# Three-pole moulded case circuit breaker, 160 A

**Who needs it and why**
- Panel builders who feed machines and sub-boards from three-phase supplies.
- They need one device that switches by hand, opens by itself on overload or short circuit, and can be reset.

**Ratings**
- 160 A, 690 V AC, 50 Hz, 8 kV impulse.
- Breaks 50 kA at 415 V.
- IEC 60947-2, including its endurance test.

**In use**
- The handle shows ON, OFF and tripped, and cannot rest at OFF while a contact is welded.
- It trips even if the handle is held. A button tests this.
- Two settings are adjustable by screwdriver.
- No auxiliary supply is available.
- Closing takes less than 100 N at the handle.
- Hot gas may leave at the line end only.

**Fit**
- At most 100 mm wide, 145 mm long and 130 mm high over the handle.
- At most 1.5 kg, and at most 35 W lost at 160 A.
- Flat panel with two M4 screws, diagonally 30 mm across and 113 mm along.
- Terminals at 30 mm pitch, with the two rows of screws 110 mm apart. The lugs seat 18 mm above the panel.
- M6 lugs up to 18 mm wide, reaching up to 9 mm past the screw and tightened to 6 N m.
- An insulated key with an 8 mm shank must reach the terminal screws with the breaker closed.

**Making**
- 100,000 a year, at a factory cost of about 40 euros.
- Our trade is moulding and presswork.
- Our board line places parts on one side only.
- Final assembly is by hand, with no adjustment of individual breakers.

The designer's answer:

## What the ratings ask

Three cases size the breaker:

- **160 A all day.** The loss limit of 35 W governs the copper and rules out anything that heats on purpose.
- **50 kA for a few milliseconds.** The contacts must part before the mechanism can react, and the arc needs a voltage above the supply's. At 415 V the phase peak is 415 / √3 × √2 = 339 V.
- **A hand on the handle.** Speed and tripping must not depend on it.

## Where everything goes in 100 × 145 × 130

| Choice | Taken | Rejected, and why |
|---|---|---|
| Break | Rotating bridge, two breaks per pole, eight arc plates each | One break with 16 plates: at 2.6 mm pitch the stack is 40 mm high. 25 mm is free above the looped strap, and the height limit adds only 13 |
| Mechanism | On a deck above the poles | Beside them: its 43.6 mm frame plus three poles at 30 mm makes 134 mm |
| Overload sensing | Current transformers and a small board | Heated bimetals: 0.2 mΩ × 160² = 5 W a pole, 15 W on top of about 30 W |
| Load-end gas | Duct over the pole to the line end | A vent behind the load terminals, which the brief forbids |

The case is 90 × 130 mm. The handle's highest point, as it swings through upright, is 116.6 mm above the panel.

## Contacts that throw themselves open

Each pole has a 5 mm copper bridge turning about an axis 23 mm above the panel. Both straps, 16 × 3 mm, turn back behind their fixed tips. Current in strap and bridge then runs in opposite directions and pushes them apart. I estimate that a bridge lifts at about 5.5 kA, still to be tested.

The crossbar turns 30° until the tips touch, then 8° more for wear, play and contact pressure. Open, the tips are 9.0 mm apart at their nearest edges. The contact springs, live through their rollers, come closer to the strap loops, through the openings in the crossbar that face them. An impulse of 8 kV calls for 8 mm of air, so each side needs at least 8 / 2 = 4 mm. Openings that end 15.1 mm from the axis would leave 3.7 mm. These end at 13.8 mm: 1.4 mm through the crossbar's wall and 2.7 mm on to the loop make 4.1 mm, and the two gaps in series give about 8.2 mm.

Two sprung rollers press on cams at the bridge's hub. A fault turns the bridge past the cam lobes, 22° round from the rollers' seats, and it stays open until the trip follows.

The two arcs are split into 18 short ones. At some 25 V each that is 450 V, above the 339 V peak. At 690 V the peak is 563 V, which they don't reach: the breaking capacity there must be agreed with the buyer, whose brief names none, and tested.

The narrowest copper in the bridge is the arm beside the tip, 7.0 × 5 = 35 mm², or 4.6 A/mm². Silver tin oxide meets tungsten-copper at the tips, a pair that resists welding.

## A handle that cannot lie or hold the contacts in

The handle swings a yoke that carries two tension springs. When their line crosses the upper link's pivot, the toggle snaps across at its own speed.

- **Force.** At that point each spring is stretched 7.4 mm at 23.3 N/mm, 172 N, so 344 N together. They act 7.5 mm from the handle's pivot, and the hand about 50 mm out: 344 × 7.5 / 50 = 52 N before friction.
- **Trip with the handle held.** The toggle hangs on a latched cradle. Released, the cradle rises and the toggle folds, wherever the handle is.
- **Three positions.** ON is 36° from OFF. After a trip the handle rests at 24°.
- **Welded contact.** Hooks on the lower links stop the yoke 8° short of OFF, so the hand pulls at the weld.

The steel links run down in wells inside the partitions between poles, which keeps them out of the contact chambers.

## Tripping without a supply

Each load strap is the single primary turn of a transformer. With 2,000 turns the secondary gives 160 / 2,000 = 80 mA, which both measures and powers.

The core is oval because of the winding. 2,000 turns of 0.18 mm wire are 51 mm² of copper. The 1.2 mm layer inside the oval offers 105 mm², a fill of 0.49. A round core of the same width offers 60 mm², a fill of 0.84, which cannot be wound.

A magnet holds the plunger with an estimated 24 N against a 17 N spring. A coil pulse frees it and it strikes the trip bar. The red button turns the same bar.

Reset pushes the plunger home 0.8 mm before the handle's stop. The whole actuator then gives way on a 25 N spring. That takes up tolerances, so nobody sets anything.

## Materials and processes at 100,000 a year

| Pieces | Material | Process and what it asks |
|---|---|---|
| Base, deck, main cover, crossbar, pole lids, vent plates | BMC | Compression moulding: draft, and slides for the base's sides |
| Arc chute holders | Melamine | Compression moulding along the grooves |
| Front cover, button, dials, light guide | PC V0 | Injection moulding: even walls near 2 mm |
| Handle, trip parts, terminal caps and cups | PA6-GF30 V0 | Injection moulding |
| Straps, bridges | Copper, silver plated | Progressive die: strap bends of one thickness inside radius |
| Frame, latch, arc plates, actuator frame | DC01 | Press tools, plated; latch case hardened |
| Yoke, links; cradle | C45; 16MnCr5 | Press tools, hardened |
| Pins, studs, plunger | Cold-heading steels | Heading |
| Bridge rod, anvils behind the fixed tips | Pultruded GRP | Sawn |

The cost aim decides the fastening. Seventeen tapping screws cut their own threads in the mouldings, with no inserts. The eight that are 9.5 mm long all have one-way heads, so no ordinary one can get into a cover by mistake. Rollers and drive pins are standard 3 mm dowels. Terminal nuts, clips, magnet and trimmers are also bought.

All board parts and both sockets sit on one side. The two harnesses have plugs of different sizes, so they cannot be swapped, and press into moulded forks without ties.

## Building it from the back up

1. Braze the tips, bond the anvils, fill the arc chutes.
2. Fit cups, caps and nuts to the base, then the trip unit with its transformers and load straps, then the chutes.
3. Build the mechanism in its frame. Hang lids, line straps, frame, crossbar and vent plates on the deck, lower it in and screw it down.
4. Add actuator, trip bar and main cover, with both plugs passing up through it.
5. Fit the board, plug in, press the leads into their forks, and close with the front cover.
6. Trip each pole with injected current.

## Check against the brief

| Target | Verdict |
|---|---|
| 160 A, 690 V, 50 kA, endurance | To be tested, after the main springs are changed |
| 8 kV impulse | 8.2 mm of air when open, 8 needed; to be tested |
| ON, OFF, tripped; no rest at OFF when welded | Met by geometry: 36°, 0°, 24°; stopped 8° short |
| Trips with handle held; test button | Met by layout: the cradle rises 23.5° with the handle still at 36°, and the button turns the same trip bar |
| Two settings, no supply | Two dials fitted; power from the load current to be tested |
| Closing under 100 N | 52 N before friction; to be tested |
| Gas at line end only | Ducted there; sealing to be tested |
| 100 × 145 × 130 mm | Met: 90 × 130 × 116.6 |
| 1.5 kg | Met: 1.32 kg, which leaves 0.18 kg for the shrouds |
| 35 W | Estimated 30 W; to be tested |
| Panel screws, terminal places | Met: 30 × 113 mm; 30 mm pitch, rows 110 mm apart, lugs 18 mm above the panel |
| Lugs 18 wide, 9 past the screw | Met: 20 wide, 10 past |
| 6 N m | Nut held in a polyamide pocket; to be tested |
| 8 mm key | Met: the hole is 8.66 mm at its narrowest, so 8.66 − 8 = 0.66 mm is to spare, and the front cover's edge beside it stands back to match. A hole of 8.06 mm would spare only 0.06 mm, and moulded holes vary by more |
| 100,000 a year | Tooled processes throughout |
| 40 euros | Not costed; served by tapping screws and standard pins. Parts, tools and assembly time must be priced before release |
| One-sided board, no adjustment | Met: trimmers and sockets on the board's front; the actuator's 0.8 mm of give replaces setting |

Weak spots still open:

- **Main-spring loops.** Bending gives 32 × 172 × 4.35 / (π × 1.9³) = 1,110 MPa. With 1.19 for curvature and 60 direct, that is about 1,400 MPa, at the wire's limit. The springs must change before release, to smaller loops; thicker wire would need more coils than there is room for. The endurance test must then prove them.
- **Grease.** Latch and trip bar rely on it. Dry, the bar takes an estimated half of the plunger's force. Trips with aged grease must show that enough is left.
- **Steel in the partitions.** Deck screws stand 3.9 mm from the arc plates on either side. Solid moulding does the insulating there; an impulse test between poles has to show that it and its seams hold 8 kV.

Two dangers I don't accept:

- **Service.** The transformer plug must never be pulled under load: the open windings then reach a dangerous voltage, and the breaker no longer trips by itself. Ordinary screws would let anyone reach it. Both covers are therefore held by one-way screws with sunk heads, which keep hands off the plug; a faulty breaker is exchanged whole.
- **Terminals** are open to touch until shrouds are fitted, and this need is still missed. A pair must come with every breaker, within the 15 mm of length still free and clear of the vents; it adds to the cost. At 15 / 2 = 7.5 mm an end they leave the lugs' barrels bare, so the instructions call for insulating sleeves there. Still to be worked out is how a shroud keeps fingers out yet lets the gas of a 50 kA break leave at the line end, and what holds it on against that gas. The model that follows doesn't have the shrouds, and this holds up its release.

design.py (build123d, millimetres) builds the pieces and their assembly, and ends with product, the parts list, where each made piece names the folder of its shop programs. Its other words: bodies: what moves as one, the first standing still; joins: how the copies of a body hold; joints: a tree, each at 0 in the pose drawn; after: joints that move first; holds_by: the pair that keeps a setting, or hand, or load; stops: copies that meet at the end of a range; loops: pins that close a linkage; followers: pushed along until they touch; springs: their two ends; order: each copy with the way it comes from, and how far; show: about six seconds of the product at work; stands: false if it is held, hung or bolted down; mounted: what a wall, door or bench holds; in_place: wound, tied or threaded where it sits; yearly: how many are made in a year; spec: the ratings, loads, sizes and flows of such a product; aside: pushed off its place meanwhile; tools: tool points with their payload; harnesses: wires and cables with their ends, holds and runs, cut to length. Part 1 of 2:

FILE: design.py
"""Three-pole moulded case circuit breaker, 160 A: rotary double break, toggle mechanism, electronic trip.
It lies on its back with the load end toward -y, switched off and latched."""
from math import acos, asin, atan2, degrees, radians, tan

from build123d import *


# Case
PITCH, LENGTH = 30, 130
WIDTH, END = 3 * PITCH, LENGTH / 2
POLES, PARTITIONS, SIDES = (-PITCH, 0, PITCH), (-PITCH / 2, PITCH / 2), (-1, 1)
RIM, COVER_TOP, SHOULDER, PLATEAU, CROWN = 76.5, 80.5, 82.5, 90.7, 95.6
FLOOR, ROOF, DUCT, SEAT, DECK, RIB_TOP = 3, 43, 44.5, 49, 51.5, 62  # chamber, gas duct over it, deck and its ribs
CHAMBER, THROAT, BULKHEAD, SHIELD = 11.6, 8.2, (-32.5, -30.4), (36.7, 39.05)  # half widths of a pole, walls across it
DRAFT, WALL = 0.5, 2
BAY_BACK, BAY_DEEP, BAY_FLOOR, BAY_TOP = 45, 49, 10.5, 69
TERMINAL_Y, SHELF, CUP_FOOT, NUT_H, KEY_HOLE = 55, 15, 1.6, 5.2, 8.6
PANEL_HOLES = [(s * PITCH / 2, s * 56.5) for s in SIDES]  # for M4 panel screws
COVER_SCREWS = [(-x, y) for x, y in PANEL_HOLES]
DECK_SCREWS = [(x, y) for y in (-24.6, 39.5) for x in PARTITIONS]
FRAME_SCREWS, TIE_SCREWS = ([(x, y) for x in PARTITIONS] for y in (-39.2, 27.3))  # the rear pair goes on into the base
STRAP_SCREWS = [(x, 33.4) for x in POLES]
FRONT_SCREW, BUTTON, LIGHT, DIALS = (-30, 16), (16, -24.6), (-37.1, -38), [(16.8, -36.3), (23.3, -43.5)]
BUTTON_STEM, BUTTON_CLIP, BUTTON_GUIDE, BUTTON_SEAT, BUTTON_ARM, PRESS = 26.8, 74.2, 75.2, 78.5, 84.7, 3.2
PILOT, SMALL_PILOT = 2.3, 1.7  # for tapping screws 2.9 and 2.2

# Current path; points are (y, z)
AXIS = Vector(3.5, (FLOOR + ROOF) / 2)
STRAP_T, STRAP_W, PAD_W, EAR_W, PAD_END = 3, 16, 12, 19, 62.5
LUG_HOLE = 6.4  # M6 lug
TIP_R, TIP_Z, TIP_T, BRIDGE_T, BRIDGE_BACK, ROD_D, FLOAT, SHAFT_D = 20, -3.5, 1.5, 5, 14.5, 4, 0.6, 9
OPEN, WIPE = 30, 8  # degrees of the crossbar before and after the tips touch; the pins' play takes half of the wipe
TOWER, ROLLER_D, ROLLER_L, ROLLER_R, SPRING_HEAD = 10, 3, 10, 8.5, 17.3  # the spring towers lean 10 degrees on the bridge
CAM_R, LOBE_AT, LOBE_R = 8.35, 6.5, 2  # a bridge that a fault throws past its lobes stays open until the breaker trips
CHUTE_IN, CHUTE_OUT, LEDGE, PLATE_T, ANVIL = 17.5, 31.5, 13.5, 1, (8, SHELF - FLOOR - STRAP_T)
PLATES = [-1.7 + 2.6 * i for i in range(8)]
PAD_Z, PAD_TOP, LOW_Z, HIGH_Z = SHELF + STRAP_T / 2, SHELF + STRAP_T, FLOOR + STRAP_T / 2, ROOF - STRAP_T / 2
LOOP, RUNNER = AXIS.X - 12.5, AXIS.X - 27  # the strap turns back under its tip, and leads the arc on into the plates
LOAD_PATH = [(-PAD_END, PAD_Z), (-26.5, PAD_Z), (-26.5, LOW_Z), (LOOP, LOW_Z), (LOOP, PAD_Z), (RUNNER, PAD_Z)]
LINE_PATH = [(2 * AXIS.X - y, 2 * AXIS.Y - z) for y, z in LOAD_PATH[:2:-1]] + [(40.7, HIGH_Z), (40.7, PAD_Z), (PAD_END, PAD_Z)]

# Mechanism, with MoS2 grease on pins, cams, latch and props; points are (y, z)
SHEET, BEND, CRADLE_T, PIN_D, SMALL_PIN_D, STUD_D, PLAY = 1.5, 1, 2, 4, 3, 5, 0.15
FRAME_X, FRAME_TOP, YOKE_X, MAIN_SPRING_X, MAIN_WIRE, LINK_X = 21.8, 80, 20.1, 8.7, 1.9, 1.85
PIVOT, CRADLE, ELBOW = Vector(-6, 60), Vector(4.6, 57), Vector(-3.8, 74.7)
LATCH, NOSE, TRIP_BAR, LEVER = Vector(-32.6, 59), Vector(-29, 64), Vector(-37, 70), Vector(-24.5, 66.5)
UPPER_LINK, LOWER_LINK, PAST_CENTRE = 18.5, 33.26, 0.3
LEAN, SWING, TRIP, OVERTRAVEL, UNLATCH, DIAL_TURN = 16, 36, 23.5, 3, 16, 120  # degrees
YOKE_TOP, YOKE_W, YOKE_BEND, EYE_R, SKIRT_R, HANDLE_R = 30.7, 15, 2.25, 4.3, 33, 56.5
ANCHOR_ON_YOKE, RESET_ON_YOKE, CRANK = Vector(3, 24.8), Vector(-7.9, 22.2), Vector(-9.7, 0).rotate(Axis.Z, -8)
TAB, TAB_X, TAB_Z = (14.5, 19.5), 13, -0.8  # the yoke's tabs under the lower links' hooks
LATCH_BACK, LATCH_TOP, PROPS = NOSE.X, 74.6, (11.4, 15)
LATCH_SPRING_X, LATCH_SPRING_Y, LATCH_SPRING_Z = 14.6, -39.5, 74.1
FRAME_PATH = [(s * (FRAME_X - SHEET / 2), z) for s, z in ((-1, FRAME_TOP), (-1, DECK + SHEET / 2), (1, DECK + SHEET / 2), (1, FRAME_TOP))]
YOKE_PATH = [(s * x, z) for s in SIDES for x, z in ((YOKE_X - SHEET / 2, YOKE_TOP - SHEET / 2), (YOKE_X - SHEET / 2, TAB_Z), (TAB_X, TAB_Z))[::s]]
LATCH_PATH = [(s * (YOKE_X - SHEET / 2), y) for s, y in ((-1, -33.2), (-1, LATCH_BACK + SHEET / 2), (1, LATCH_BACK + SHEET / 2), (1, -33.2))]
PINS = {  # head, grip, tail
    "cradle": (6, 2 * FRAME_X + 0.2, 1.4), "yoke": (7, 2 * YOKE_X + 0.2, 4.5), "knee": (5.5, PITCH + SHEET + 0.2, 1.5), "lever": (5.2, 5.4, 1.4)}
GROOVE_D, GROOVE_W = 3.2, 0.65  # DIN 6799 clip
PIN_HEAD, LEAD_IN, RIVET_D, RIVET_TAIL, PEG_D, PEG_H = 1.3, 0.6, 3.2, 2.4, 2, 0.8

# Trip unit
LID_IN, HOUSING_IN, HOUSING_BACK, TRIP_X, SPIGOT_D, WELD_STEP = -43.7, -33.9, -32.7, 41.8, 14.5, 0.4
CT_BORE, CT_D, CT_W, CT_RISE, CORE_BORE, CORE_D, CORE_W, CORE_COAT = 14.8, 25, 9.6, 18.5, 17.6, 22.6, 7.3, 0.2
SPIGOTS = [(x, PAD_Z + z) for x in POLES for z in (0, CT_RISE)]
ACTUATOR_X, ACTUATOR_Z, PLUNGER_FACE, PLUNGER_L, PLUNGER_D, PLUNGER_HEAD, STROKE = -30.5, 59, -28.5, 25.5, 6, 9.6, 3.8
ACTUATOR_T, ACTUATOR_W, ACTUATOR_BEND, ACTUATOR_TOP, COIL_FROM, COIL_TO = 2, 12.2, 1.2, 68.9, -16, 1
ACTUATOR_FRONT, ACTUATOR_BACK = COIL_FROM - ACTUATOR_T, COIL_TO + ACTUATOR_T
GIVE, SLIDE, TRAY = 0.8, 1.5, DECK + 1.7  # at reset the plunger seats early, and the whole actuator gives way on its spring
DIVERTER_D, DIVERTER_T, MAGNET_D, MAGNET_T = 11, 2, 8, 2
ACTUATOR_PATH = [(COIL_FROM - ACTUATOR_T / 2, DECK), (COIL_FROM - ACTUATOR_T / 2, ACTUATOR_TOP - ACTUATOR_T / 2),
                 (COIL_TO + ACTUATOR_T / 2, ACTUATOR_TOP - ACTUATOR_T / 2), (COIL_TO + ACTUATOR_T / 2, DECK)]
BOARD_Z, BOARD_T, BOARD_X, BOARD_Y, BOARD_SCREWS = 82, 1.6, 39.5, (-48.2, -32.2), [(s * 36.4, -45) for s in SIDES]
BOARD_TOP, TRIMMER_H, BLADE, DIAL_HOLE = BOARD_Z + BOARD_T, 3.4, (2, 1.1), 5.8
DIAL_LUG, DIAL_STOP_R, FLANGE = Vector(3.1, 0).rotate(Axis.Z, 230), 4.3, (BOARD_TOP + TRIMMER_H, PLATEAU - WALL - 0.4)

# Wiring
UP, DOWN, LEFT, RIGHT, FRONT, REAR = [0, 0, 1], [0, 0, -1], [-1, 0, 0], [1, 0, 0], [0, -1, 0], [0, 1, 0]
WIRE_D, PAIR_D, QUAD_D, LOOM_D, PINCH = 0.8, 1.6, 1.9, 2.9, 0.2  # AWG28 PTFE: one, two, four, and six in a glass sleeve; a fork's grip
CT_SOCKET, COIL_SOCKET = ((x, -36.6) for x in (33.5, ACTUATOR_X))  # JST GH, latching, side entry: 6 and 2 pins
CT_Y, CT_TOP, COMB_Z, COMB_X = LID_IN + CT_W / 2, PAD_Z + CT_RISE + CT_D / 2, 46.8, 4.5
LANE, PLUG_Z, BOARD_PEG, PLUG_HOLE = 35.5, BOARD_TOP + 1.8, (31.6, -42.4), (6, 11)
OUTLET_Y, OUTLET_Z, POST_Y, POST_Z, POST_TOP, FORK_GAP = -39.2, 54.5, -28, 64, 68, 0.3
EAR_X, EAR_Y, EAR_Z, EAR_T, EAR_L, EAR_FORK = ACTUATOR_X - ACTUATOR_W / 2 - 1.1, -2, 72.5, 0.9, 4.4, 2.1  # the bobbin's ear, beside the actuator's frame
COIL_PIN, COIL_PIN_L, COIL_PIN_IN, COIL_PIN_HOLE, COIL_PIN_Z, COIL_PIN_PITCH = 0.64, 4.5, 2.4, 0.8, 65.2, 2
COIL_PINS, PLUG_HOLES = [(EAR_Y + s * COIL_PIN_PITCH / 2, COIL_PIN_Z) for s in SIDES], [(EAR_X, -3), (LANE, -9)]
COMBS = [(x + s * COMB_X, d) for x, d in zip(PARTITIONS, (PAIR_D, QUAD_D)) for s in SIDES]  # either side of the deck's bosses
FORKS = {  # piece; the bundle's place, way and size; the way the fork opens, the levels of its root and tips, its length, a prong's width
    **{f"comb{n}": ("Trip housing", (x, HOUSING_IN - d / 2, COMB_Z), RIGHT, d, REAR, (LID_IN, HOUSING_IN), 1.2, 1.1) for n, (x, d) in enumerate(COMBS, 1)},
    "outlet": ("Trip housing", (LANE, LID_IN + LOOM_D / 2, OUTLET_Z), UP, LOOM_D, REAR, (LID_IN, OUTLET_Y - FORK_GAP), 4, 1.1),
    "post": ("Deck", (LANE, POST_Y, POST_Z), REAR, LOOM_D, UP, (DECK, POST_TOP), 3, 2),
    **{name: ("Main cover", (x, y, PLUG_Z), FRONT, d, UP, (COVER_TOP, PLATEAU - WALL - FORK_GAP), 3, 2)
       for name, x, y, d in (("left", -LANE, -14, PAIR_D), ("right", LANE, -18, LOOM_D))},
    "ear": ("Bobbin", (EAR_X - PAIR_D / 2, EAR_Y, EAR_Z), UP, PAIR_D, LEFT, (EAR_X, EAR_X - EAR_FORK), EAR_FORK, 1.1)}


def turned(point, angle, about=Vector()):
    return about + (Vector(point) - about).rotate(Axis.Z, angle)


def heading(v):
    return degrees(atan2(v.Y, v.X))


def at(point, x=0, angle=0):
    """The place of a (y, z) point, turned about x."""
    return Pos(x, point.X, point.Y) * Rot(angle, 0, 0)


def folded(elbow):
    """The heading of the upper links while the crossbar is open."""
    reach = (DRIVE - elbow).length
    return heading(DRIVE - elbow) - degrees(acos((UPPER_LINK**2 + reach**2 - LOWER_LINK**2) / (2 * UPPER_LINK * reach)))


def resting(angle):
    """The handle's turn when its reset pin lies on the cradle, with the cradle so far up."""
    reach = RESET_PIN.X - turned(PIVOT, angle, CRADLE).X
    return heading(RESET_PIN - PIVOT) + angle - degrees(acos(reach / RESET_ON_YOKE.length))


def beside(pin, root, tip, length):
    """The end of a tapered arm from the origin whose flank lies on a pin."""
    return turned((length, 0), heading(pin) + degrees(acos((root - tip) / length) - acos((root + PIN_D / 2) / pin.length)))


DRIVE = AXIS + turned(CRANK, -OPEN)
KNEE = ELBOW + turned((UPPER_LINK, 0), folded(ELBOW))
THROW = heading(AXIS + turned(CRANK, WIPE) - ELBOW) + degrees(asin(PAST_CENTRE / UPPER_LINK)) - folded(ELBOW)
ANCHOR, RESET_PIN = PIVOT + turned(ANCHOR_ON_YOKE, LEAN), PIVOT + turned(RESET_ON_YOKE, LEAN)
TRIPPED, RESET = resting(TRIP), -resting(-OVERTRAVEL)
PIN_AT_RESET = turned(RESET_PIN, RESET, PIVOT)
HOOK = (ANCHOR - KNEE).normalized() * (PIN_D + MAIN_WIRE) / 2
SPRING_FOOT, CRANK_ON_BAR = ROLLER_R + ROLLER_D / 2, turned(CRANK, -TOWER)
SPRINGS = {  # wire, outside, active coils, free length, fitted length
    "main": (MAIN_WIRE, 10.6, 8.6, 28, round((ANCHOR - KNEE + 2 * HOOK).length, 2)), "contact": (0.8, 4.8, 4, 9.3, SPRING_HEAD - SPRING_FOOT),
    "latch": (0.35, 3.6, 7, 14, LATCH_BACK - LATCH_SPRING_Y), "plunger": (0.8, 9, 6, 22.5, 9), "actuator": (0.8, 6, 6, 16, 11),
    "button": (0.35, 5.4, 4, 12.5, BUTTON_ARM - BUTTON_SEAT)}
ADD, CUT, KEEP = Mode.ADD, Mode.SUBTRACT, Mode.INTERSECT
FACING = Plane.XZ  # sketches across the poles: (x, z), with depth along -y


def slope(height, angle=DRAFT):
    return height * tan(radians(angle))


def prism(sketch, start, end, plane=Plane.XY, draft=0, mode=ADD):
    """A sketch extruded between two levels of a plane, narrowing toward the end."""
    way = Vector(0, 0, end - start).normalized()
    solids = extrude(sketch, abs(end - start), way, mode=Mode.PRIVATE).solids()
    if draft:
        solids = [s.draft(s.faces() - s.faces().filter_by(Plane.XY), Plane((0, 0, 0), z_dir=way), draft) for s in solids]
    return add([plane.offset(start) * s for s in solids], mode=mode)


def block(us, vs, levels, plane=Plane.XY, draft=0, mode=ADD, r=0):
    with BuildSketch() as s, Locations((sum(us) / 2, sum(vs) / 2)):
        Rectangle(abs(us[1] - us[0]), abs(vs[1] - vs[0]))
        if r:
            fillet(s.vertices(), r)
    return prism(s.sketch, *levels, plane, draft, mode)


def rounds(places, d, levels, plane=Plane.XY, draft=0, mode=ADD):
    with BuildSketch() as s, Locations(*places):
        Circle(d / 2)
    return prism(s.sketch, *levels, plane, draft, mode)


def span(half, middle=0):
    return middle - half, middle + half


def outline(*corners):
    """A face from corners (u, v) or (u, v, radius)."""
    with BuildSketch() as s:
        Polygon(*[c[:2] for c in corners])
        for c in corners:
            if len(c) > 2:
                fillet(s.vertices().sort_by_distance((*c[:2], 0))[0], c[2])
    return s.sketch


def uv(point):
    return point.X, point.Y


def arm(a, ra, b, rb):
    """Two round ends and the tangents between them."""
    a, b = Vector(a), Vector(b)
    n, m = (turned((b - a).normalized(), s * degrees(acos((ra - rb) / (b - a).length))) for s in SIDES)
    with BuildSketch() as s:
        Polygon(a + n * ra, b + n * rb, b + m * rb, a + m * ra)
        for centre, r in ((a, ra), (b, rb)):
            with Locations(centre):
                Circle(r)
    return s.sketch


def bent(path, thickness, radius):
    """The edge view of a strip, from the corners of its middle line."""
    with BuildSketch() as s:
        with BuildLine():
            FilletPolyline(*path, radius=radius + thickness / 2)
        trace(line_width=thickness)
    return s.sketch


def revolved(*corners):
    with BuildPart() as p:
        with BuildSketch(Plane.XZ):
            add(outline(*corners))
        revolve()
    return p.part


def tube(outside, bore, length):
    return revolved((bore / 2, 0), (outside / 2, 0), (outside / 2, length), (bore / 2, length))


def forks(piece):
    """The moulded forks of a piece, into which the leads are pressed."""
    for on, place, way, d, mouth, levels, long, prong in FORKS.values():
        if on == piece:
            plane, slot = Plane(place, x_dir=way, z_dir=mouth), (d - PINCH) / 2
            root, tips = (level * sum(mouth) - plane.origin.dot(plane.z_dir) for level in levels)
            block(span(long / 2), span(slot + prong), (root, tips), plane, DRAFT)
            block(span(long), span(slot + slope(tips)), (tips, -d / 2), plane, DRAFT, CUT)
            block(span(long), span(slot + 0.35), (tips, tips - 0.5), plane, 45, CUT)  # lead-in


# ---- Case

def base_rooms():
    """The rooms that open to the rim, each from the size of its floor."""
    flush = lambda half, ys, z, x=0: (span(half + slope(z - FLOOR), x), ys, z)
    rooms = [flush(TRIP_X + 0.1, ys, z) for ys, z in (  # trip unit, bulkhead, mechanism
        ((-BAY_BACK - 0.1, HOUSING_BACK + 0.1), FLOOR), ((-40, BULKHEAD[1] - 0.1), PAD_TOP), ((-40, BAY_BACK), SEAT))]
    rooms += [(span(PITCH + CT_D / 2 + 0.05), (LID_IN, HOUSING_IN), FLOOR)]
    for x in POLES:
        rooms += [(span(11, x), (s * 48, s * (END - WALL)), BAY_TOP - 1) for s in SIDES]
        rooms += [flush(CHAMBER, ys, BAY_FLOOR, x) for ys in ((-BAY_DEEP, -44), (BAY_BACK + 0.2, BAY_DEEP))]
        rooms += [flush(CHAMBER, (AXIS.X + s * (CHUTE_IN - 0.1), AXIS.X + s * (CHUTE_OUT + 0.1)), FLOOR, x) for s in SIDES]  # chutes
        rooms += [flush(THROAT, ys, z, x) for ys, z in (  # the load strap's sill, contacts, the open bridge's ledge
            ((-34, -29), SHELF), ((-31, -27), SHELF - STRAP_T), ((AXIS.X - 18, AXIS.X + LEDGE), FLOOR), ((AXIS.X, AXIS.X + 18), AXIS.Y - BRIDGE_BACK))]
        rooms += [flush(CHAMBER, ys, z, x) for ys, z in (  # gas rooms; a wall shields the line strap from the exhaust
            ((-32, -27), PAD_TOP), ((34, SHIELD[0]), 6), ((34, 40), 37), ((SHIELD[1], 43), 6), ((42, 46), SHELF))]
        rooms += [((x + s * THROAT, x + s * (CHAMBER + slope(6 - FLOOR))), (36, 40), 6) for s in SIDES]
    for x in PARTITIONS:
        rooms += [(span(4.2, x), span(14.3, AXIS.X), 14), (span(1.1, x), (-18, -10), 30), (span(7, x), span(SHAFT_D / 2 + 0.15, AXIS.X), AXIS.Y)]  # link wells
    grown = lambda sizes, floor: (min(sizes) - slope(RIM - floor), max(sizes) + slope(RIM - floor))
    with BuildPart():
        return [block(grown(xs, z), grown(ys, z), (RIM, z), draft=DRAFT, mode=Mode.PRIVATE) for xs, ys, z in rooms]


def make_base():
    ease, flare = 0.15 + slope(END - BAY_BACK), slope(END - BAY_DEEP, 2)
    steps = [(7.75, CUP_FOOT - ease + 0.15), (7.75, 2.1), (10.5, 3.7), (10.5, 7.4), (9, 7.4), (9, 8.6), (7.75, 8.6), (7.75, 12)]
    with BuildPart() as end_cuts:
        for x in POLES:
            block(span(10 + flare, x), (BAY_FLOOR - flare, BAY_TOP + flare), (END, BAY_DEEP), FACING, 2)
            prism(outline(*[(x + s * (r + ease), z) for s in (1, -1) for r, z in steps[::s]]), END, BAY_BACK, FACING, DRAFT)
        for x in PARTITIONS:  # grooves for phase barriers
            block(span(2.7, x), (0, RIM), (END, END - 1.5), FACING)
            block(span(1.5, x), (0, RIM), (END, END - 3), FACING)
            block(span(3.3, x), (9, 10.2), (END, END - 0.5), FACING)
        for s in SIDES:  # rebates for a terminal shroud
            block(span(1.5, s * WIDTH / 2), (0, RIM), (END, END - 2.5), FACING)
            block(span(1.5, s * WIDTH / 2), (RIM - 3, RIM), (END, END - 3), FACING)
        block(span(WIDTH / 2), (0, CUP_FOOT), (END, END - 0.5), FACING)
    with BuildPart() as p:
        block(span(WIDTH / 2), span(END), (0, RIM))
        with PolarLocations(0, 2):
            add(end_cuts.part, mode=CUT)
        fillet([e for e in p.edges().filter_by(Axis.Z) if abs(e.center().X) > 43 and abs(e.center().Y) > END - 0.1], 0.45)
        add(base_rooms(), mode=CUT)
        rounds([AXIS], SHAFT_D + 0.25, span(PITCH), Plane.YZ, mode=CUT)  # crossbar bearings
        for s in SIDES:  # side recess, seam, pry notches, adapter notches
            for ys, zs, deep in (((8, 31), (0, 41), 0.8), (span(0.5, -3), (41, RIM), 0.3), (span(2, 38), (RIM - 3, RIM), 0.6), (span(2, -38), (RIM - 3, RIM), 0.6),
                                 *[(span(2.5, y), (0, 5), 1.5) for y in (-TERMINAL_Y, 12, TERMINAL_Y)]):
                block(span(deep, s * WIDTH / 2), ys, zs, mode=CUT)
        block(span(1.1, -22.6), (RIM - 3.8, RIM), (END, END - 1), FACING, mode=CUT)  # notch for a shroud's seal
        for z in (0, RIM):
            rounds(PANEL_HOLES, 4.5 + slope(RIM), (z, RIM / 2), draft=DRAFT, mode=CUT)
        rounds(COVER_SCREWS, PILOT, (RIM, RIM - 9), mode=CUT)
        rounds(DECK_SCREWS + TIE_SCREWS, PILOT + 0.25, (SEAT, SEAT - 17.5), draft=DRAFT, mode=CUT)
    return p.part


def pole_outline(inset, front):
    """The plan of a pole under the deck."""
    wide, narrow, step = CHAMBER + 0.25 - inset, THROAT + 0.25 - inset, CHUTE_IN - 0.3 + inset
    half = [(wide, front), (wide, AXIS.X - step), (narrow, AXIS.X - step), (narrow, AXIS.X + step), (wide, AXIS.X + step), (wide, BAY_BACK + 0.2)]
    return outline(*[(s * x, y) for s in (1, -1) for x, y in half[::s]])


def make_pole_lid():  # the load chute's gas passes over it to the vent plate
    with BuildPart() as p:
        prism(pole_outline(0.05, AXIS.X - CHUTE_OUT), ROOF, DUCT)
        block(span(THROAT), (AXIS.X - CHUTE_IN + 0.1, AXIS.X - LEDGE), (ROOF, AXIS.Y + BRIDGE_BACK), draft=1)
        rounds(STRAP_SCREWS[1:2], 3.3, (ROOF, DUCT), mode=CUT)
    return p.part


LEAD_ROOMS = [(span(8, x), (LID_IN, HOUSING_IN), (SEAT, SEAT + 1.1)) for x in POLES]  # for the leads over each transformer


def make_deck():
    edge, rib, spring_end = TRIP_X + 0.35, span(2, STRAP_SCREWS[0][1]), ACTUATOR_BACK + SPRINGS["actuator"][4]
    with BuildPart() as p:
        for x in PARTITIONS:  # fins that close the crossbar's bearings
            for s in SIDES:
                block(span(0.95, x + s * 5.45), span(SHAFT_D / 2 + 0.25, AXIS.X), (SEAT, AXIS.Y + 3.3), draft=DRAFT)
                block(span(0.95, x + s * 6.4), span(SHAFT_D / 2 + 0.25, AXIS.X), (SEAT, DUCT + 0.2), draft=DRAFT)
        rounds([AXIS], SHAFT_D + 0.25, span(PITCH), Plane.YZ, mode=CUT)
        block(span(edge), (LID_IN + 0.1, BAY_BACK - 0.15), (SEAT, DECK))
        block(span(edge), BULKHEAD, (SEAT, PAD_TOP), draft=DRAFT)  # walls off the trip unit, and holds the load straps on their sills
        for x in POLES:  # tongues into each pole and its vent plate
            prism(Pos(x, 0) * (pole_outline(0, -29) - pole_outline(1.4, -29)), SEAT, DUCT, draft=DRAFT)
            block(span(CHAMBER + 0.25, x), (BAY_BACK - 1, BAY_BACK + 1.4), (SEAT, DECK))
            for s in SIDES:
                block((x + s * 10, x + s * (CHAMBER + 0.25)), (-31, AXIS.X - CHUTE_OUT - 0.05), (SEAT, PAD_TOP), draft=DRAFT)
        block(span(edge), rib, (DECK, RIB_TOP), draft=DRAFT)
        for s in SIDES:
            block((s * (edge - WALL), s * edge), (-34, rib[1]), (DECK, RIB_TOP), draft=DRAFT)
            block(span(1.1, s * PITCH / 2), (-18.5, 0), (DECK, SEAT), mode=CUT)  # lower link
            block((s * 1.2, s * 3.5), (7, 11), (DECK, 64), draft=DRAFT)  # cradle guide
        rounds(FRAME_SCREWS, 6.2, (SEAT, SEAT - 7.5), draft=1)
        chamfer(p.edges(Select.LAST).group_by(Axis.Z)[0], 0.8)  # they slip past the leads
        rounds(FRAME_SCREWS, PILOT + 0.1, (DECK, DECK - 8.6), draft=DRAFT, mode=CUT)
        rounds(DECK_SCREWS + TIE_SCREWS, 3.3, (DECK, SEAT), mode=CUT)
        rounds(STRAP_SCREWS, 6.4, (SEAT, DUCT), draft=1)
        rounds(STRAP_SCREWS, 7, (DECK, DECK + 4.5), draft=1)
        rounds(STRAP_SCREWS, PILOT + 0.15, (DUCT, DECK + 2.3), draft=DRAFT, mode=CUT)
        for room in LEAD_ROOMS:
            block(*room, draft=1, mode=CUT)
        block(span(3.2, LANE), (-BAY_BACK, OUTLET_Y), (DECK, SEAT), draft=1, mode=CUT, r=0.8)  # passes down over the trip unit's outlet and loom
        block(span(2.4, LANE), (OUTLET_Y, OUTLET_Y + WALL), (DECK, OUTLET_Z + 1), draft=1)  # and closes the outlet
        forks("Deck")
        block(span(ACTUATOR_W / 2 + 1.7, ACTUATOR_X), (ACTUATOR_FRONT - 2.5, ACTUATOR_BACK + 3), (DECK, TRAY))  # the actuator's tray and its spring's trough
        block(span(ACTUATOR_W / 2 + 0.2, ACTUATOR_X), (ACTUATOR_FRONT, ACTUATOR_BACK + SLIDE), (DECK, TRAY), mode=CUT)
        block(span(ACTUATOR_W / 2 + 1, ACTUATOR_X), (COIL_TO - 4, COIL_TO - 1), (DECK, TRAY))  # saddle for the bobbin
        rounds([(ACTUATOR_X, ACTUATOR_Z)], DIVERTER_D + 2.7, (-COIL_TO, 4.1 - COIL_TO), FACING, mode=CUT)
        block(span(4.8, ACTUATOR_X), (ACTUATOR_BACK + SLIDE, spring_end + WALL), (DECK, 60), draft=DRAFT)
        block(span(3.25, ACTUATOR_X), (ACTUATOR_BACK, spring_end + 0.06), (60, TRAY), draft=DRAFT, mode=CUT)
        block((-edge, ACTUATOR_X - 2.6), (PLUNGER_FACE - STROKE - 4, PLUNGER_FACE - STROKE + 0.03), (DECK, RIB_TOP), draft=DRAFT)  # the plunger's stop
        block((24, 28.5), (TRIP_BAR.X - 4, TRIP_BAR.X - 1.5), (DECK, TRIP_BAR.Y - 2.3), draft=DRAFT)  # the trip bar's stop
    return p.part


LATCH_RELIEF = (11.9, 17.3), (-42.5, -30.9), (RIM, RIM + 1.6)  # over the latch spring


def make_main_cover():
    half = WIDTH / 2 - WALL
    with BuildPart() as p:
        block(span(half), span(END), (RIM, COVER_TOP), draft=1)
        fillet(p.edges().filter_by(Axis.X).group_by(Axis.Z)[-1], 3.5)
        with GridLocations(PITCH, LENGTH - 6.8, 3, 2):  # lugs that locate a terminal shroud
            add(revolved((0, RIM), (4.2, RIM), (3.8, RIM + 0.7, 0.6), (3.6, COVER_TOP, 1.3), (0, COVER_TOP)))
        block(span(WIDTH), span(END), (RIM, SHOULDER), draft=1, mode=KEEP)
        for x in PARTITIONS:
            for s in SIDES:  # tongues in the barrier grooves
                block(span(2.7, x), (s * (END - 5), s * END), (RIM, COVER_TOP), draft=1)
                block(span(2.55, x), (s * (END - 1.35), s * END), (RIM, 74.5), draft=1)
                block(span(1.4, x), (s * (END - 2.85), s * END), (RIM, 70.5), draft=1)
        for s in SIDES:  # screw bosses
            block((s * 33.4, s * 40.5), span(3, -BAY_BACK), (RIM, 61.5), draft=DRAFT, r=2.8)
        rounds([(23, -46.2)], 5.8, (RIM, 62.8), draft=DRAFT)
        fillet([e for e in p.edges() if e.center().Z < 63], 0.5)
        for s in SIDES:  # ribs over the trip bar, the actuator and its spring
            block(span(0.75, s * 18.05), (TRIP_BAR.X - 2.5, TRIP_BAR.X + 0.8), (RIM, TRIP_BAR.Y + 2.55), draft=DRAFT)
        block(span(1.2, ACTUATOR_X - 1), (COIL_FROM, COIL_TO), (RIM, ACTUATOR_TOP + 0.25), draft=1)
        block(span(1.2, ACTUATOR_X), span(2, ACTUATOR_BACK + 6), (RIM, TRAY + 6.5), draft=1)
        rounds([*BOARD_SCREWS, (20, -40), (-8, -40)], 5, (COVER_TOP, BOARD_Z))
        rounds([BOARD_PEG], PEG_D, (COVER_TOP, BOARD_TOP), draft=DRAFT)  # takes the plug's push while the board has one screw
        rounds([FRONT_SCREW], 7, (RIM, 70), draft=1)
        block((-26.6, 22.4), (-31, 11), (COVER_TOP, RIM), draft=1, mode=CUT, r=1)
        block(*LATCH_RELIEF, mode=CUT)
        block(span(12), span(30.5, PIVOT.X), (COVER_TOP, RIM), draft=1, mode=CUT, r=1)
        stem = [(BUTTON_STEM, BUTTON[1])]
        rounds(stem, 8.6, (RIM, BUTTON_GUIDE), draft=1)
        rounds(stem, 8.6, (COVER_TOP, BUTTON_ARM - PRESS), draft=DRAFT)
        rounds(stem, 5.9, (BUTTON_ARM, BUTTON_SEAT), draft=DRAFT, mode=CUT)
        rounds(stem, 4.3, (BUTTON_SEAT, BUTTON_GUIDE), draft=DRAFT, mode=CUT)
        for x, y in PLUG_HOLES:
            block(span(PLUG_HOLE[0] / 2, x), span(PLUG_HOLE[1] / 2, y), (COVER_TOP, RIM), draft=1, mode=CUT, r=1)
        forks("Main cover")  # the front cover closes them
        block(span(3, LANE), span(1.2, POST_Y), (RIM, POST_TOP + FORK_GAP), draft=1)  # closes the deck's fork
        rounds([(x, s * TERMINAL_Y) for x in POLES for s in SIDES], KEY_HOLE + 0.2, (COVER_TOP, RIM), draft=1, mode=CUT)  # for an insulated hexagon key
        rounds(PANEL_HOLES, 4.6, (COVER_TOP, RIM), draft=DRAFT, mode=CUT)
        rounds(COVER_SCREWS, 6.2, (COVER_TOP, RIM + 1.5), mode=CUT)
        rounds(COVER_SCREWS, 3.2, (COVER_TOP, RIM), mode=CUT)
        rounds(BOARD_SCREWS, SMALL_PILOT, (BOARD_Z, BOARD_Z - 9), mode=CUT)
        rounds([FRONT_SCREW], PILOT, (COVER_TOP, COVER_TOP - 8.5), mode=CUT)
    return p.part


def front_form(inset):
    """Plateau and crowned surround of the front cover, less an inset."""
    with BuildPart() as p:
        block(span(22.6 - inset), span(23 - inset, PIVOT.X), (RIM, CROWN), draft=DRAFT)
        rounds([(0, CROWN - 170)], 2 * (170 - inset), span(END), FACING, mode=KEEP)
        if not inset:
            fillet([e for e in p.edges().filter_by(Axis.Y) if e.center().Z > PLATEAU and abs(e.center().X) > 20], 1)
        block(span(42.1 - inset), (-50.6 + inset, 28 - inset), (RIM, PLATEAU - inset), draft=DRAFT)
        fillet([e for e in p.edges().filter_by(Axis.Y) if e.center().Z > SHOULDER and abs(e.center().X) > 35], 3 - inset)
    return p.part


def handle_slot(more):
    with BuildPart() as p:
        for z, wide, long in ((89.5, 18.6, 31.2), (CROWN - more, 19.4, 36 - more)):
            with BuildSketch(Plane.XY.offset(z)), Locations((0, PIVOT.X)):
                Rectangle(wide + 2 * more, long + 2 * more)
        loft()
    return p.part


FRONT_WELLS = [(FRONT_SCREW, 7, 3.2, COVER_TOP), (BOARD_SCREWS[1], 4.8, 2.5, BOARD_TOP)]  # place, well, hole, foot
WINDOW = (-34, 32.5), (-49, -31.5), (PLATEAU - 0.5, PLATEAU)


def make_front_cover():
    with BuildPart() as p:
        block(span(WIDTH / 2), span(TERMINAL_Y - KEY_HOLE / 2), (RIM, SHOULDER), draft=1)
        fillet(p.edges().filter_by(Axis.Y).group_by(Axis.Z)[-1], 1)
        add(front_form(0))
        block(span(WIDTH / 2 - WALL + 0.2), span(END), (RIM, COVER_TOP), draft=1, mode=CUT)
        add(front_form(WALL), mode=CUT)
        block(span(FRAME_X + 0.2), span(12, PIVOT.X), (RIM, PLATEAU - 1.5), draft=DRAFT, mode=CUT)  # clears the yoke pin's head
        add(handle_slot(1.5))
        add(handle_slot(0), mode=CUT)
        rounds([PIVOT], 2 * SKIRT_R + 1, span(11.7), Plane.YZ, mode=CUT)
        for place, well, hole, foot in FRONT_WELLS:
            rounds([place], well + 2.8, (PLATEAU - 1.5, foot), draft=1)
            rounds([place], well, (PLATEAU, foot + WALL), draft=1, mode=CUT)
            rounds([place], hole, (foot, PLATEAU), mode=CUT)
        block(*WINDOW, mode=CUT, r=1)
        rounds([BUTTON], 6.8, (CROWN - WALL, PLATEAU - WALL), draft=DRAFT)  # a sleeve guides the button all the way
        rounds([BUTTON], 4.75, (PLATEAU - WALL, CROWN), mode=CUT)
        rounds([LIGHT], 6.4, (PLATEAU - 1.5, FLANGE[1]))  # the light guide's seat
        rounds([LIGHT], 3.6, (FLANGE[1], PLATEAU), mode=CUT)
        rounds(DIALS, DIAL_HOLE, (PLATEAU - WALL, PLATEAU), mode=CUT)
        reach = DIAL_TURN + degrees(acos((DIAL_LUG.length**2 + DIAL_STOP_R**2 - PEG_D**2) / (2 * DIAL_LUG.length * DIAL_STOP_R)))
        stops = [Vector(d) + turned((DIAL_STOP_R, 0), heading(DIAL_LUG) + s * reach) for d in DIALS for s in SIDES]
        rounds(stops, PEG_D, (PLATEAU - WALL, PLATEAU - WALL - 1.4))  # the dials' stops
        with Locations(*[(*d, WINDOW[2][0]) for d in DIALS]), PolarLocations(3.8, 7, -30, 280):  # ticks
            Box(0.9, 0.4, 0.4, mode=CUT)
    return p.part


def make_window():
    with BuildPart() as p:
        block(*[(a + 0.15, b - 0.15) for a, b in WINDOW[:2]], (0, 0.5), r=1)
        rounds(DIALS, DIAL_HOLE + 0.1, (0, 0.5), mode=CUT)
    return p.part


def make_ribbed_cup():
    with BuildPart() as p:  # the cone starts at the foot's rim
        add(revolved((0, CUP_FOOT), (7.75, CUP_FOOT), (7.75, 2.4), (10.5, 4), (10.5, 7), (9, 7), (8.8, 8.2), (7.75, 8.2), (7.75, BAY_FLOOR),
                     (6.75, BAY_FLOOR), (6.65, 3, 1), (0, 3)))
        with Locations((0, 0, 5)), PolarLocations(10.6, 12, 15):
            Cylinder(1.3, 6, mode=CUT)
        for s in SIDES:
            block(span(1.4), (s * 7.5, s * 9.9), (4, 2.4))
            block(span(5), (s * 9.9, s * 11), (2, 8), mode=CUT)
    return p.part


CAP_REBATE = span(11), (7.3, 9), (BAY_FLOOR, BAY_FLOOR + 0.6)


def make_terminal_cap():
    front, neck, back = END - WALL - 0.2 - TERMINAL_Y, BAY_DEEP - 0.15 - TERMINAL_Y, BAY_BACK + 0.3 - TERMINAL_Y
    half = [(11.5, back), (11.5, neck), (9.85, neck), (10.35, front)]
    with BuildPart() as p:
        prism(outline(*[(s * x, y) for s in (1, -1) for x, y in half[::s]]), BAY_FLOOR, SHELF, draft=DRAFT)
        block(*CAP_REBATE, mode=CUT)
        rounds([(0, 0)], 13.3, (BAY_FLOOR, 8.6))
        for s in SIDES:
            block((s * 7, s * 8.6), (-7.5, 6), (BAY_FLOOR, SHELF - WALL), mode=CUT)
        with BuildSketch(Plane.XY.offset(SHELF)):
            RegularPolygon(5.1, 6, major_radius=False, rotation=30)  # ISO 4032 M6 nut
        extrude(amount=-NUT_H, taper=DRAFT, mode=CUT)
        rounds([(0, 0)], 6.6, (0, SHELF), mode=CUT)
    return p.part


VENT_T, NICHE = 3.6, 27.5


def vent_niche():  # the strap's slot, and room for a lug that reaches 10 past its screw
    with BuildPart() as p:
        block(span(10), (PAD_TOP - 0.3, NICHE), (0, VENT_T + 0.4), FACING, 1)
        block(span(PAD_W / 2 + 0.25), (BAY_FLOOR, PAD_TOP), (0, VENT_T + 0.4), FACING, 1)
    return p.part


def make_vent_plate():
    low, high, foot = CHAMBER, CHAMBER + slope(RIM - SHELF), VENT_T + 2.3
    with BuildPart() as p:
        prism(outline((-low, SHELF), (low, SHELF), (high, RIM - 0.1), (-high, RIM - 0.1)), 0, VENT_T, FACING, 1)
        block(span(low - 0.1), (SHELF + 0.1, NICHE + 1.8), (VENT_T, foot), FACING, 1)
        add(vent_niche(), mode=CUT)
        block(span(STRAP_W / 2 + 0.25), (0, PAD_TOP + 1.05), (foot, VENT_T), FACING, 1, CUT)
        block(span(PITCH), (SEAT - 0.1, DECK + 0.1), (VENT_T, VENT_T - 1.2), FACING, mode=CUT)  # takes the deck's tongue
        for zs in (*[span(1.3, 31.5 + 4.2 * i) for i in range(3)], (DUCT, SEAT - 1.4)):  # three slots for the line chute, one for the duct
            block(span(9.8), zs, (VENT_T, 0), FACING, 1, CUT)
    return p.part


# ---- Current path

def strap(path, ears, ear_z, pad):
    with BuildPart() as p:
        prism(bent(path, STRAP_T, STRAP_T), *span(STRAP_W / 2), Plane.YZ)
        block(span(EAR_W / 2), ears, span(STRAP_T / 2, ear_z))
        for s in SIDES:
            block((s * PAD_W / 2, s * STRAP_W), pad, span(STRAP_T, PAD_Z), mode=CUT)
        fillet([e for e in p.edges().filter_by(Axis.Z) if abs(e.center().Y) > PAD_END - 0.1], 1)
        rounds([(0, s * TERMINAL_Y) for s in SIDES], LUG_HOLE, span(STRAP_T, PAD_Z), mode=CUT)
    return p.part


def make_load_strap():
    return strap(LOAD_PATH, (-21.7, AXIS.X - CHUTE_IN), LOW_Z, (-END, HOUSING_BACK + 0.1))


def make_line_strap():
    with BuildPart() as p:
        add(strap(LINE_PATH, (AXIS.X + CHUTE_IN, 35.7), HIGH_Z, (BAY_BACK + 0.2, END)))
        rounds(STRAP_SCREWS[1:2], 3.2, span(STRAP_T, HIGH_Z), mode=CUT)
    return p.part


def make_anvil():  # backs a fixed tip inside its strap's loop
    with BuildPart() as p:
        Box(STRAP_W, *ANVIL)
    return p.part


def make_bridge():
    under = TIP_Z + TIP_T
    half = [(-7, 4.4), *[uv(turned((-y, BRIDGE_BACK), OPEN)) for y in (14.5, 19.5)], (-TIP_R - 3, under), (-15.5, under), (-10, -4.4)]
    roller = turned((0, ROLLER_R), TOWER)
    lobe = turned((0, LOBE_AT), TOWER + degrees(acos((ROLLER_R**2 + LOBE_AT**2 - (LOBE_R + ROLLER_D / 2)**2) / (2 * ROLLER_R * LOBE_AT))))
    with BuildSketch() as blank:
        add(outline(*[(s * y, s * z) for s in SIDES for y, z in half]))
        Circle(CAM_R)
        with PolarLocations(0, 2):
            add([arm(roller, ROLLER_D / 2, roller * 2, ROLLER_D / 2), outline(uv(lobe), uv(roller), uv(lobe * 2))], mode=CUT)
        with Locations(lobe, -lobe):
            Circle(LOBE_R)
        SlotCenterToCenter(2 * FLOAT, ROD_D + 0.2, 90, mode=CUT)  # it floats until both tips bear alike
    with BuildPart() as p:
        prism(blank.sketch, *span(BRIDGE_T / 2), Plane.YZ)
    return p.part


def tip(width):
    with BuildPart() as p:
        block(span(width / 2), span(3), (0, TIP_T), r=0.5)
    return p.part


def make_fixed_tip():
    return tip(7)


def make_moving_tip():
    return tip(BRIDGE_T)


def crossbar_pockets():
    """The pockets that open toward -y; the others are these turned half round. Staggered, they guide springs and rollers both ways."""
    slot, roller, coil, end = span(BRIDGE_T / 2 + 0.25), ROLLER_D / 2 + 0.05, SPRINGS["contact"][1] / 2 + 0.1, ROLLER_L / 2 + 0.25
    pockets = [(slot, span(10.3), 0), (slot, (9, 12.4), coil), (slot, (-13.8, -12.2), coil), (slot, (13.6, SPRING_HEAD + 0.08), coil),  # the third faces a strap's loop, and ends early for 4 mm of air
               (span(end), (4.6, 7.95), roller), (span(4.15), (7, 11.9), roller), *[((s * 3.85, s * end), (-11.9, -7.65), roller) for s in SIDES]]
    with BuildPart():
        return [block((x + a, x + b), zs, (8, -past), FACING, DRAFT, Mode.PRIVATE) for x in POLES for (a, b), zs, past in pockets]


def crossbar_moulding():
    hub = [(3.8, 12), (3.8, 18.6), (0, 19.5), (-3.8, 18.6), (-3.8, 12), (-7.5, 0)]
    hubs = [(outline(*[(s * y, s * z) for s in SIDES for y, z in hub]), x, 6.6) for x in POLES]
    cheeks = [(arm((0, 0), 7.5, CRANK_ON_BAR, 4), x + s * 2.5, 1.55) for x in PARTITIONS for s in SIDES]  # either side of each lower link
    with BuildPart() as p:
        rounds([(0, 0)], SHAFT_D, span(PITCH), Plane.YZ)
        for sketch, x, half in hubs + cheeks:
            with BuildPart():
                prism(sketch, *span(half + 1, x), Plane.YZ)
                prism(outline(*[(x + s * w, s * y) for s in SIDES for w, y in ((half - 0.15, -14), (half, 0), (half - 0.15, 14))]), -20, 20, mode=KEEP)
        with Locations(Rot(0, 0, 0), Rot(180, 0, 0)):
            add(crossbar_pockets(), mode=CUT)
    return p.part


def make_crossbar():
    with BuildPart() as p:
        add(crossbar_moulding())
        rounds([CRANK_ON_BAR], SMALL_PIN_D + 0.05, span(WIDTH), Plane.YZ, mode=CUT)
        rounds([(0, 0)], ROD_D + 0.1, span(WIDTH), Plane.YZ, mode=CUT)
    return p.part


ROD_L = 76.4


def make_bridge_rod():
    with BuildPart() as p:
        rounds([(0, 0)], ROD_D, span(ROD_L / 2), Plane.YZ)
    return p.part


def make_chute_holder():
    bottom, top, back = FLOOR + STRAP_T - AXIS.Y, ROOF - AXIS.Y, CHUTE_OUT - 1.5
    with BuildPart() as p:
        block(span(11.5), (bottom, top), (CHUTE_OUT, CHUTE_IN), FACING, DRAFT)
        block(span(8.4), span(30), (CHUTE_IN, back), FACING, DRAFT, CUT)
        block(span(8.4), (-30, -5.2), (CHUTE_IN, CHUTE_OUT), FACING, DRAFT, CUT)
        for z in PLATES:
            block(span(9.8), span(PLATE_T / 2 + 0.16, z), (CHUTE_IN, back), FACING, DRAFT, CUT)
        for s in SIDES:
            block((s * 2, s * 8), (-3.6, top - 2), (back, CHUTE_OUT), FACING, mode=CUT)
    return p.part


def make_arc_plate():
    half = [(9.6, 1.6 - CHUTE_OUT, 0.8), (9.6, -CHUTE_IN, 0.8), (4, -CHUTE_IN, 0.8), (4, -24.5, 1)]
    with BuildPart() as p:
        prism(outline(*half, (0, -28, 1), *[(-x, y, r) for x, y, r in half[::-1]]), *span(PLATE_T / 2))
    return p.part


# ---- Mechanism

def make_frame():
    low, horn, sill = DECK + SHEET + BEND + 0.3, PIN_AT_RESET.X - PINS["yoke"][0] / 2, TRIP_BAR.Y + 1.2
    (front, toe), (heel, rear) = span(3.9, FRAME_SCREWS[0][1]), span(3.9, TIE_SCREWS[0][1])
    with BuildPart() as p:
        prism(bent(FRAME_PATH, SHEET, BEND), *span(END), FACING)
        prism(outline((front, DECK), (toe, DECK), (toe, low), (1, low), (1, DECK), (7.8, DECK), (7.8, low), (heel, low), (heel, DECK), (rear, DECK), (rear, 59, 3),
                      (8, 69.8, 5), (horn, 69.8, 1), (horn, FRAME_TOP, 0.8), (-28.5, FRAME_TOP, 1), (-32.5, sill, 1), (front, sill, 0.8)), *span(PITCH), Plane.YZ, mode=KEEP)
        block(span(7.4), (toe, heel), (DECK, DECK + SHEET))
        block(span(3.8), (toe, 11.5), (DECK, DECK + SHEET), mode=CUT)  # the tripped cradle lands behind this window
        rounds(STRAP_SCREWS[1:2], 7.8, (DECK, DECK + SHEET), mode=CUT)
        prism(arm(TRIP_BAR, 2.3, TRIP_BAR + (0, 5), 2.3), *span(PITCH), Plane.YZ, mode=CUT)
        rounds([PIVOT, LATCH], SMALL_PIN_D + 0.1, span(PITCH), Plane.YZ, mode=CUT)
        rounds([CRADLE], PIN_D + 0.1, span(PITCH), Plane.YZ, mode=CUT)
        rounds([LEVER], PIN_D + 0.1, (-PITCH, 0), Plane.YZ, mode=CUT)
        rounds(FRAME_SCREWS + TIE_SCREWS, 3.2, (DECK, DECK + SHEET), mode=CUT)
    return p.part


def make_yoke():
    heel = turned(CRADLE - PIVOT, SWING - LEAN).Y + PIN_D / 2  # lands on the cradle pin at ON
    leg = outline((-4, heel), (TAB[0], heel), (TAB[0], -3), (TAB[1], -3), (TAB[1], 8, 3), (YOKE_W / 2, 14, 3), (YOKE_W / 2, YOKE_TOP), (-YOKE_W / 2, YOKE_TOP), (-YOKE_W / 2, 20))
    with BuildPart() as p:
        prism(bent(YOKE_PATH, SHEET, YOKE_BEND), *span(20), FACING)
        prism(leg, *span(PITCH), Plane.YZ, mode=KEEP)
        for s in SIDES:
            prism(arm((0, 0), EYE_R, RESET_ON_YOKE, EYE_R), s * (YOKE_X - SHEET), s * YOKE_X, Plane.YZ)
        rounds([(0, 0)], STUD_D + PLAY, span(PITCH), Plane.YZ, mode=CUT)
        rounds([ANCHOR_ON_YOKE, RESET_ON_YOKE], PIN_D + 0.1, span(PITCH), Plane.YZ, mode=CUT)
        rounds([(0, 0)], 3.2, (YOKE_TOP - SHEET, YOKE_TOP), mode=CUT)
    return p.part


SKIRT_ANGLE, GRIPS = 47.5, [45.5 + 2.4 * i for i in range(4)]


def make_handle():
    with BuildPart() as p:
        with BuildSketch() as skirt:
            with BuildLine():
                CenterArc((0, 0), SKIRT_R - 0.9, 90 - SKIRT_ANGLE, 2 * SKIRT_ANGLE)
            trace(line_width=1.8)
        prism(skirt.sketch, *span(11), Plane.YZ)
        block(span(11), span(YOKE_W / 2 + 1.6), (31.5, YOKE_TOP - SHEET))  # saddle on the yoke
        block(span(12), span(YOKE_W / 2 + 0.1), (20, YOKE_TOP), mode=CUT)
        block(span(8.65), span(4.2), (32, HANDLE_R), draft=0.6, r=1.1)
        prism(outline((-5, HANDLE_R - 3.6), (0, HANDLE_R), (-5, HANDLE_R)), *span(10), Plane.YZ, mode=CUT)
        for s in SIDES:
            split(bisect_by=Plane((s * 4, 0, HANDLE_R), z_dir=(s * 0.2, -0.2, 1)), keep=Keep.BOTTOM)  # eased corners
            block((s * 2.9, s * 6.6), span(2.1), (YOKE_TOP, HANDLE_R - 3.5), draft=0.6, mode=CUT, r=0.8)
        for z in GRIPS:
            block(span(5.5), span(0.55, z), (-5, -3.4), FACING, mode=CUT)
        rounds([(0, 0)], PILOT + 0.1, (YOKE_TOP, HANDLE_R - 3.5), draft=DRAFT, mode=CUT)
    return p.part


def make_cradle():
    tail = turned((14, DECK + SHEET), TRIP, CRADLE)  # lands on the frame when tripped
    stop = turned(KNEE, THROW, ELBOW).X + PIN_D / 2
    horn, flank = RESET_PIN.X - PIN_D / 2, CRADLE + (0, -1)  # the flank under the nose keeps the latch over the props until reset
    with BuildSketch() as s:
        add(outline((-33, NOSE.Y), (-33, 53.7), (-25, 53.7), (-25, NOSE.Y)))
        with Locations(flank):
            Circle((NOSE - flank).length, mode=KEEP)
        add(outline(uv(tail), (tail.X, 60.5, 1), (8, 65, 3), (ELBOW.X + 3.4, ELBOW.Y + 1), (ELBOW.X - 2, ELBOW.Y + 2), (horn, 71.5, 1.8), (horn, 80.5, 0.6), (horn - 2.4, 80.5, 1),
                    (NOSE.X + 2.6, 72, 3), (NOSE.X + 2.6, 53.7), (-20.5, 53.7, 1), (-20.5, 64.5, 2.5), (stop, 60.5, 1.5), (stop, 52.7, 0.6), (8.4, 52.7, 3), (10, 57, 1.5)))
        with Locations(ELBOW):
            Circle(3.7)
    with BuildPart() as p:
        prism(s.sketch, *span(CRADLE_T / 2), Plane.YZ)
        rounds([CRADLE], PIN_D + PLAY, span(CRADLE_T), Plane.YZ, mode=CUT)
        rounds([ELBOW], RIVET_D + PLAY, span(CRADLE_T), Plane.YZ, mode=CUT)
    return p.part

def link(length, hole, *more):  # from the knee pin to a smaller hole
    with BuildPart() as p:
        for sketch in (arm((0, 0), 3.8, (length, 0), 3.4), *more):
            prism(sketch, *span(SHEET / 2), Plane.YZ)
        rounds([(0, 0)], PIN_D + PLAY, span(SHEET), Plane.YZ, mode=CUT)
        rounds([(length, 0)], hole, span(SHEET), Plane.YZ, mode=CUT)
    return p.part


def make_upper_link():
    return link(UPPER_LINK, RIVET_TAIL + 0.1)


def make_lower_link():  # until the tips part, its hook stops the yoke's tab 8 degrees short of OFF, and the hand pulls at the contacts
    hook = outline((0, -3.7), (1, 3), (-5.6, 6.5, 2), (-5.7, 17, 3), (-6.4, 19.6, 1), (-3.7, 22.9, 8), (0.7, 26.2, 0.6), (-1.5, 29, 1), (-11.5, 21, 5), (-11.5, 3.5, 5))
    return link(LOWER_LINK, SMALL_PIN_D + PLAY, hook)


def make_latch():  # the nose bears 36 degrees off its pivot, and throws it back once the props are gone
    peg, bar = [(LATCH_SPRING_X, LATCH_SPRING_Z)], turned(TRIP_BAR, -UNLATCH, LATCH)
    with BuildPart() as p:
        prism(bent(LATCH_PATH, SHEET, BEND), NOSE.Y, LATCH_TOP)
        block(span(2.4, LATCH_SPRING_X), span(2.9, LATCH_SPRING_Z), (-LATCH_BACK, -LATCH_BACK - SHEET), FACING, r=1)
        for s, (x, rear) in zip(SIDES, LATCH_PATH[::3]):
            block((rear, LATCH_BACK - BEND), (LATCH.Y, NOSE.Y), span(SHEET / 2, x), Plane.YZ)
            rounds([LATCH], 2 * EYE_R, span(SHEET / 2, x), Plane.YZ)
            block((s * (PROPS[0] - 0.6), s * (PROPS[1] + 0.6)), (LATCH.Y, TRIP_BAR.Y - 0.5), span(SHEET, -LATCH_BACK), FACING, mode=CUT, r=0.3)
        rounds([LATCH], STUD_D + PLAY, span(PITCH), Plane.YZ, mode=CUT)
        prism(arm(bar, 2.4, bar + (0.4, 8), 2.4), *span(PITCH), Plane.YZ, mode=CUT)
        rounds(peg, PEG_D, (-LATCH_BACK, PEG_H - LATCH_BACK), FACING)  # half-sheared peg for the spring
        rounds(peg, PEG_D, (-LATCH_BACK - SHEET, PEG_H - LATCH_BACK - SHEET), FACING, mode=CUT)
    return p.part


def pin(kind):
    head, grip, tail = PINS[kind]
    r, end = PIN_D / 2, grip + GROOVE_W + tail
    return revolved((0, -PIN_HEAD), (head / 2, -PIN_HEAD, 0.3), (head / 2, 0), (r, 0), (r, grip), (GROOVE_D / 2, grip), (GROOVE_D / 2, grip + GROOVE_W),
                    (r, grip + GROOVE_W), (r, end - LEAD_IN), (r - LEAD_IN, end), (0, end))


def make_cradle_pin():
    return pin("cradle")


def make_yoke_pin():
    return pin("yoke")


def make_knee_pin():
    return pin("knee")


def make_lever_pin():
    return pin("lever")


def make_link_rivet():  # its shoulder turns in the cradle
    r, inside, outside = RIVET_TAIL / 2, *span(SHEET / 2, LINK_X)
    half = [(RIVET_D / 2, inside), (r, inside), (r, outside), (1.5 * r, outside), (1.5 * r, outside + 0.6, 0.3), (0, outside + 0.6)]
    return revolved(*[(c[0], s * c[1], *c[2:]) for s in SIDES for c in half[::s]])


STUD_L = FRAME_X - YOKE_X


def make_stud():  # riveted into the frame
    r = SMALL_PIN_D / 2
    return revolved((0, -STUD_L), (STUD_D / 2, -STUD_L, 0.2), (STUD_D / 2, 0), (r, 0), (r, SHEET), (1.5 * r, SHEET), (1.5 * r, SHEET + 0.9, 0.4), (0, SHEET + 0.9))
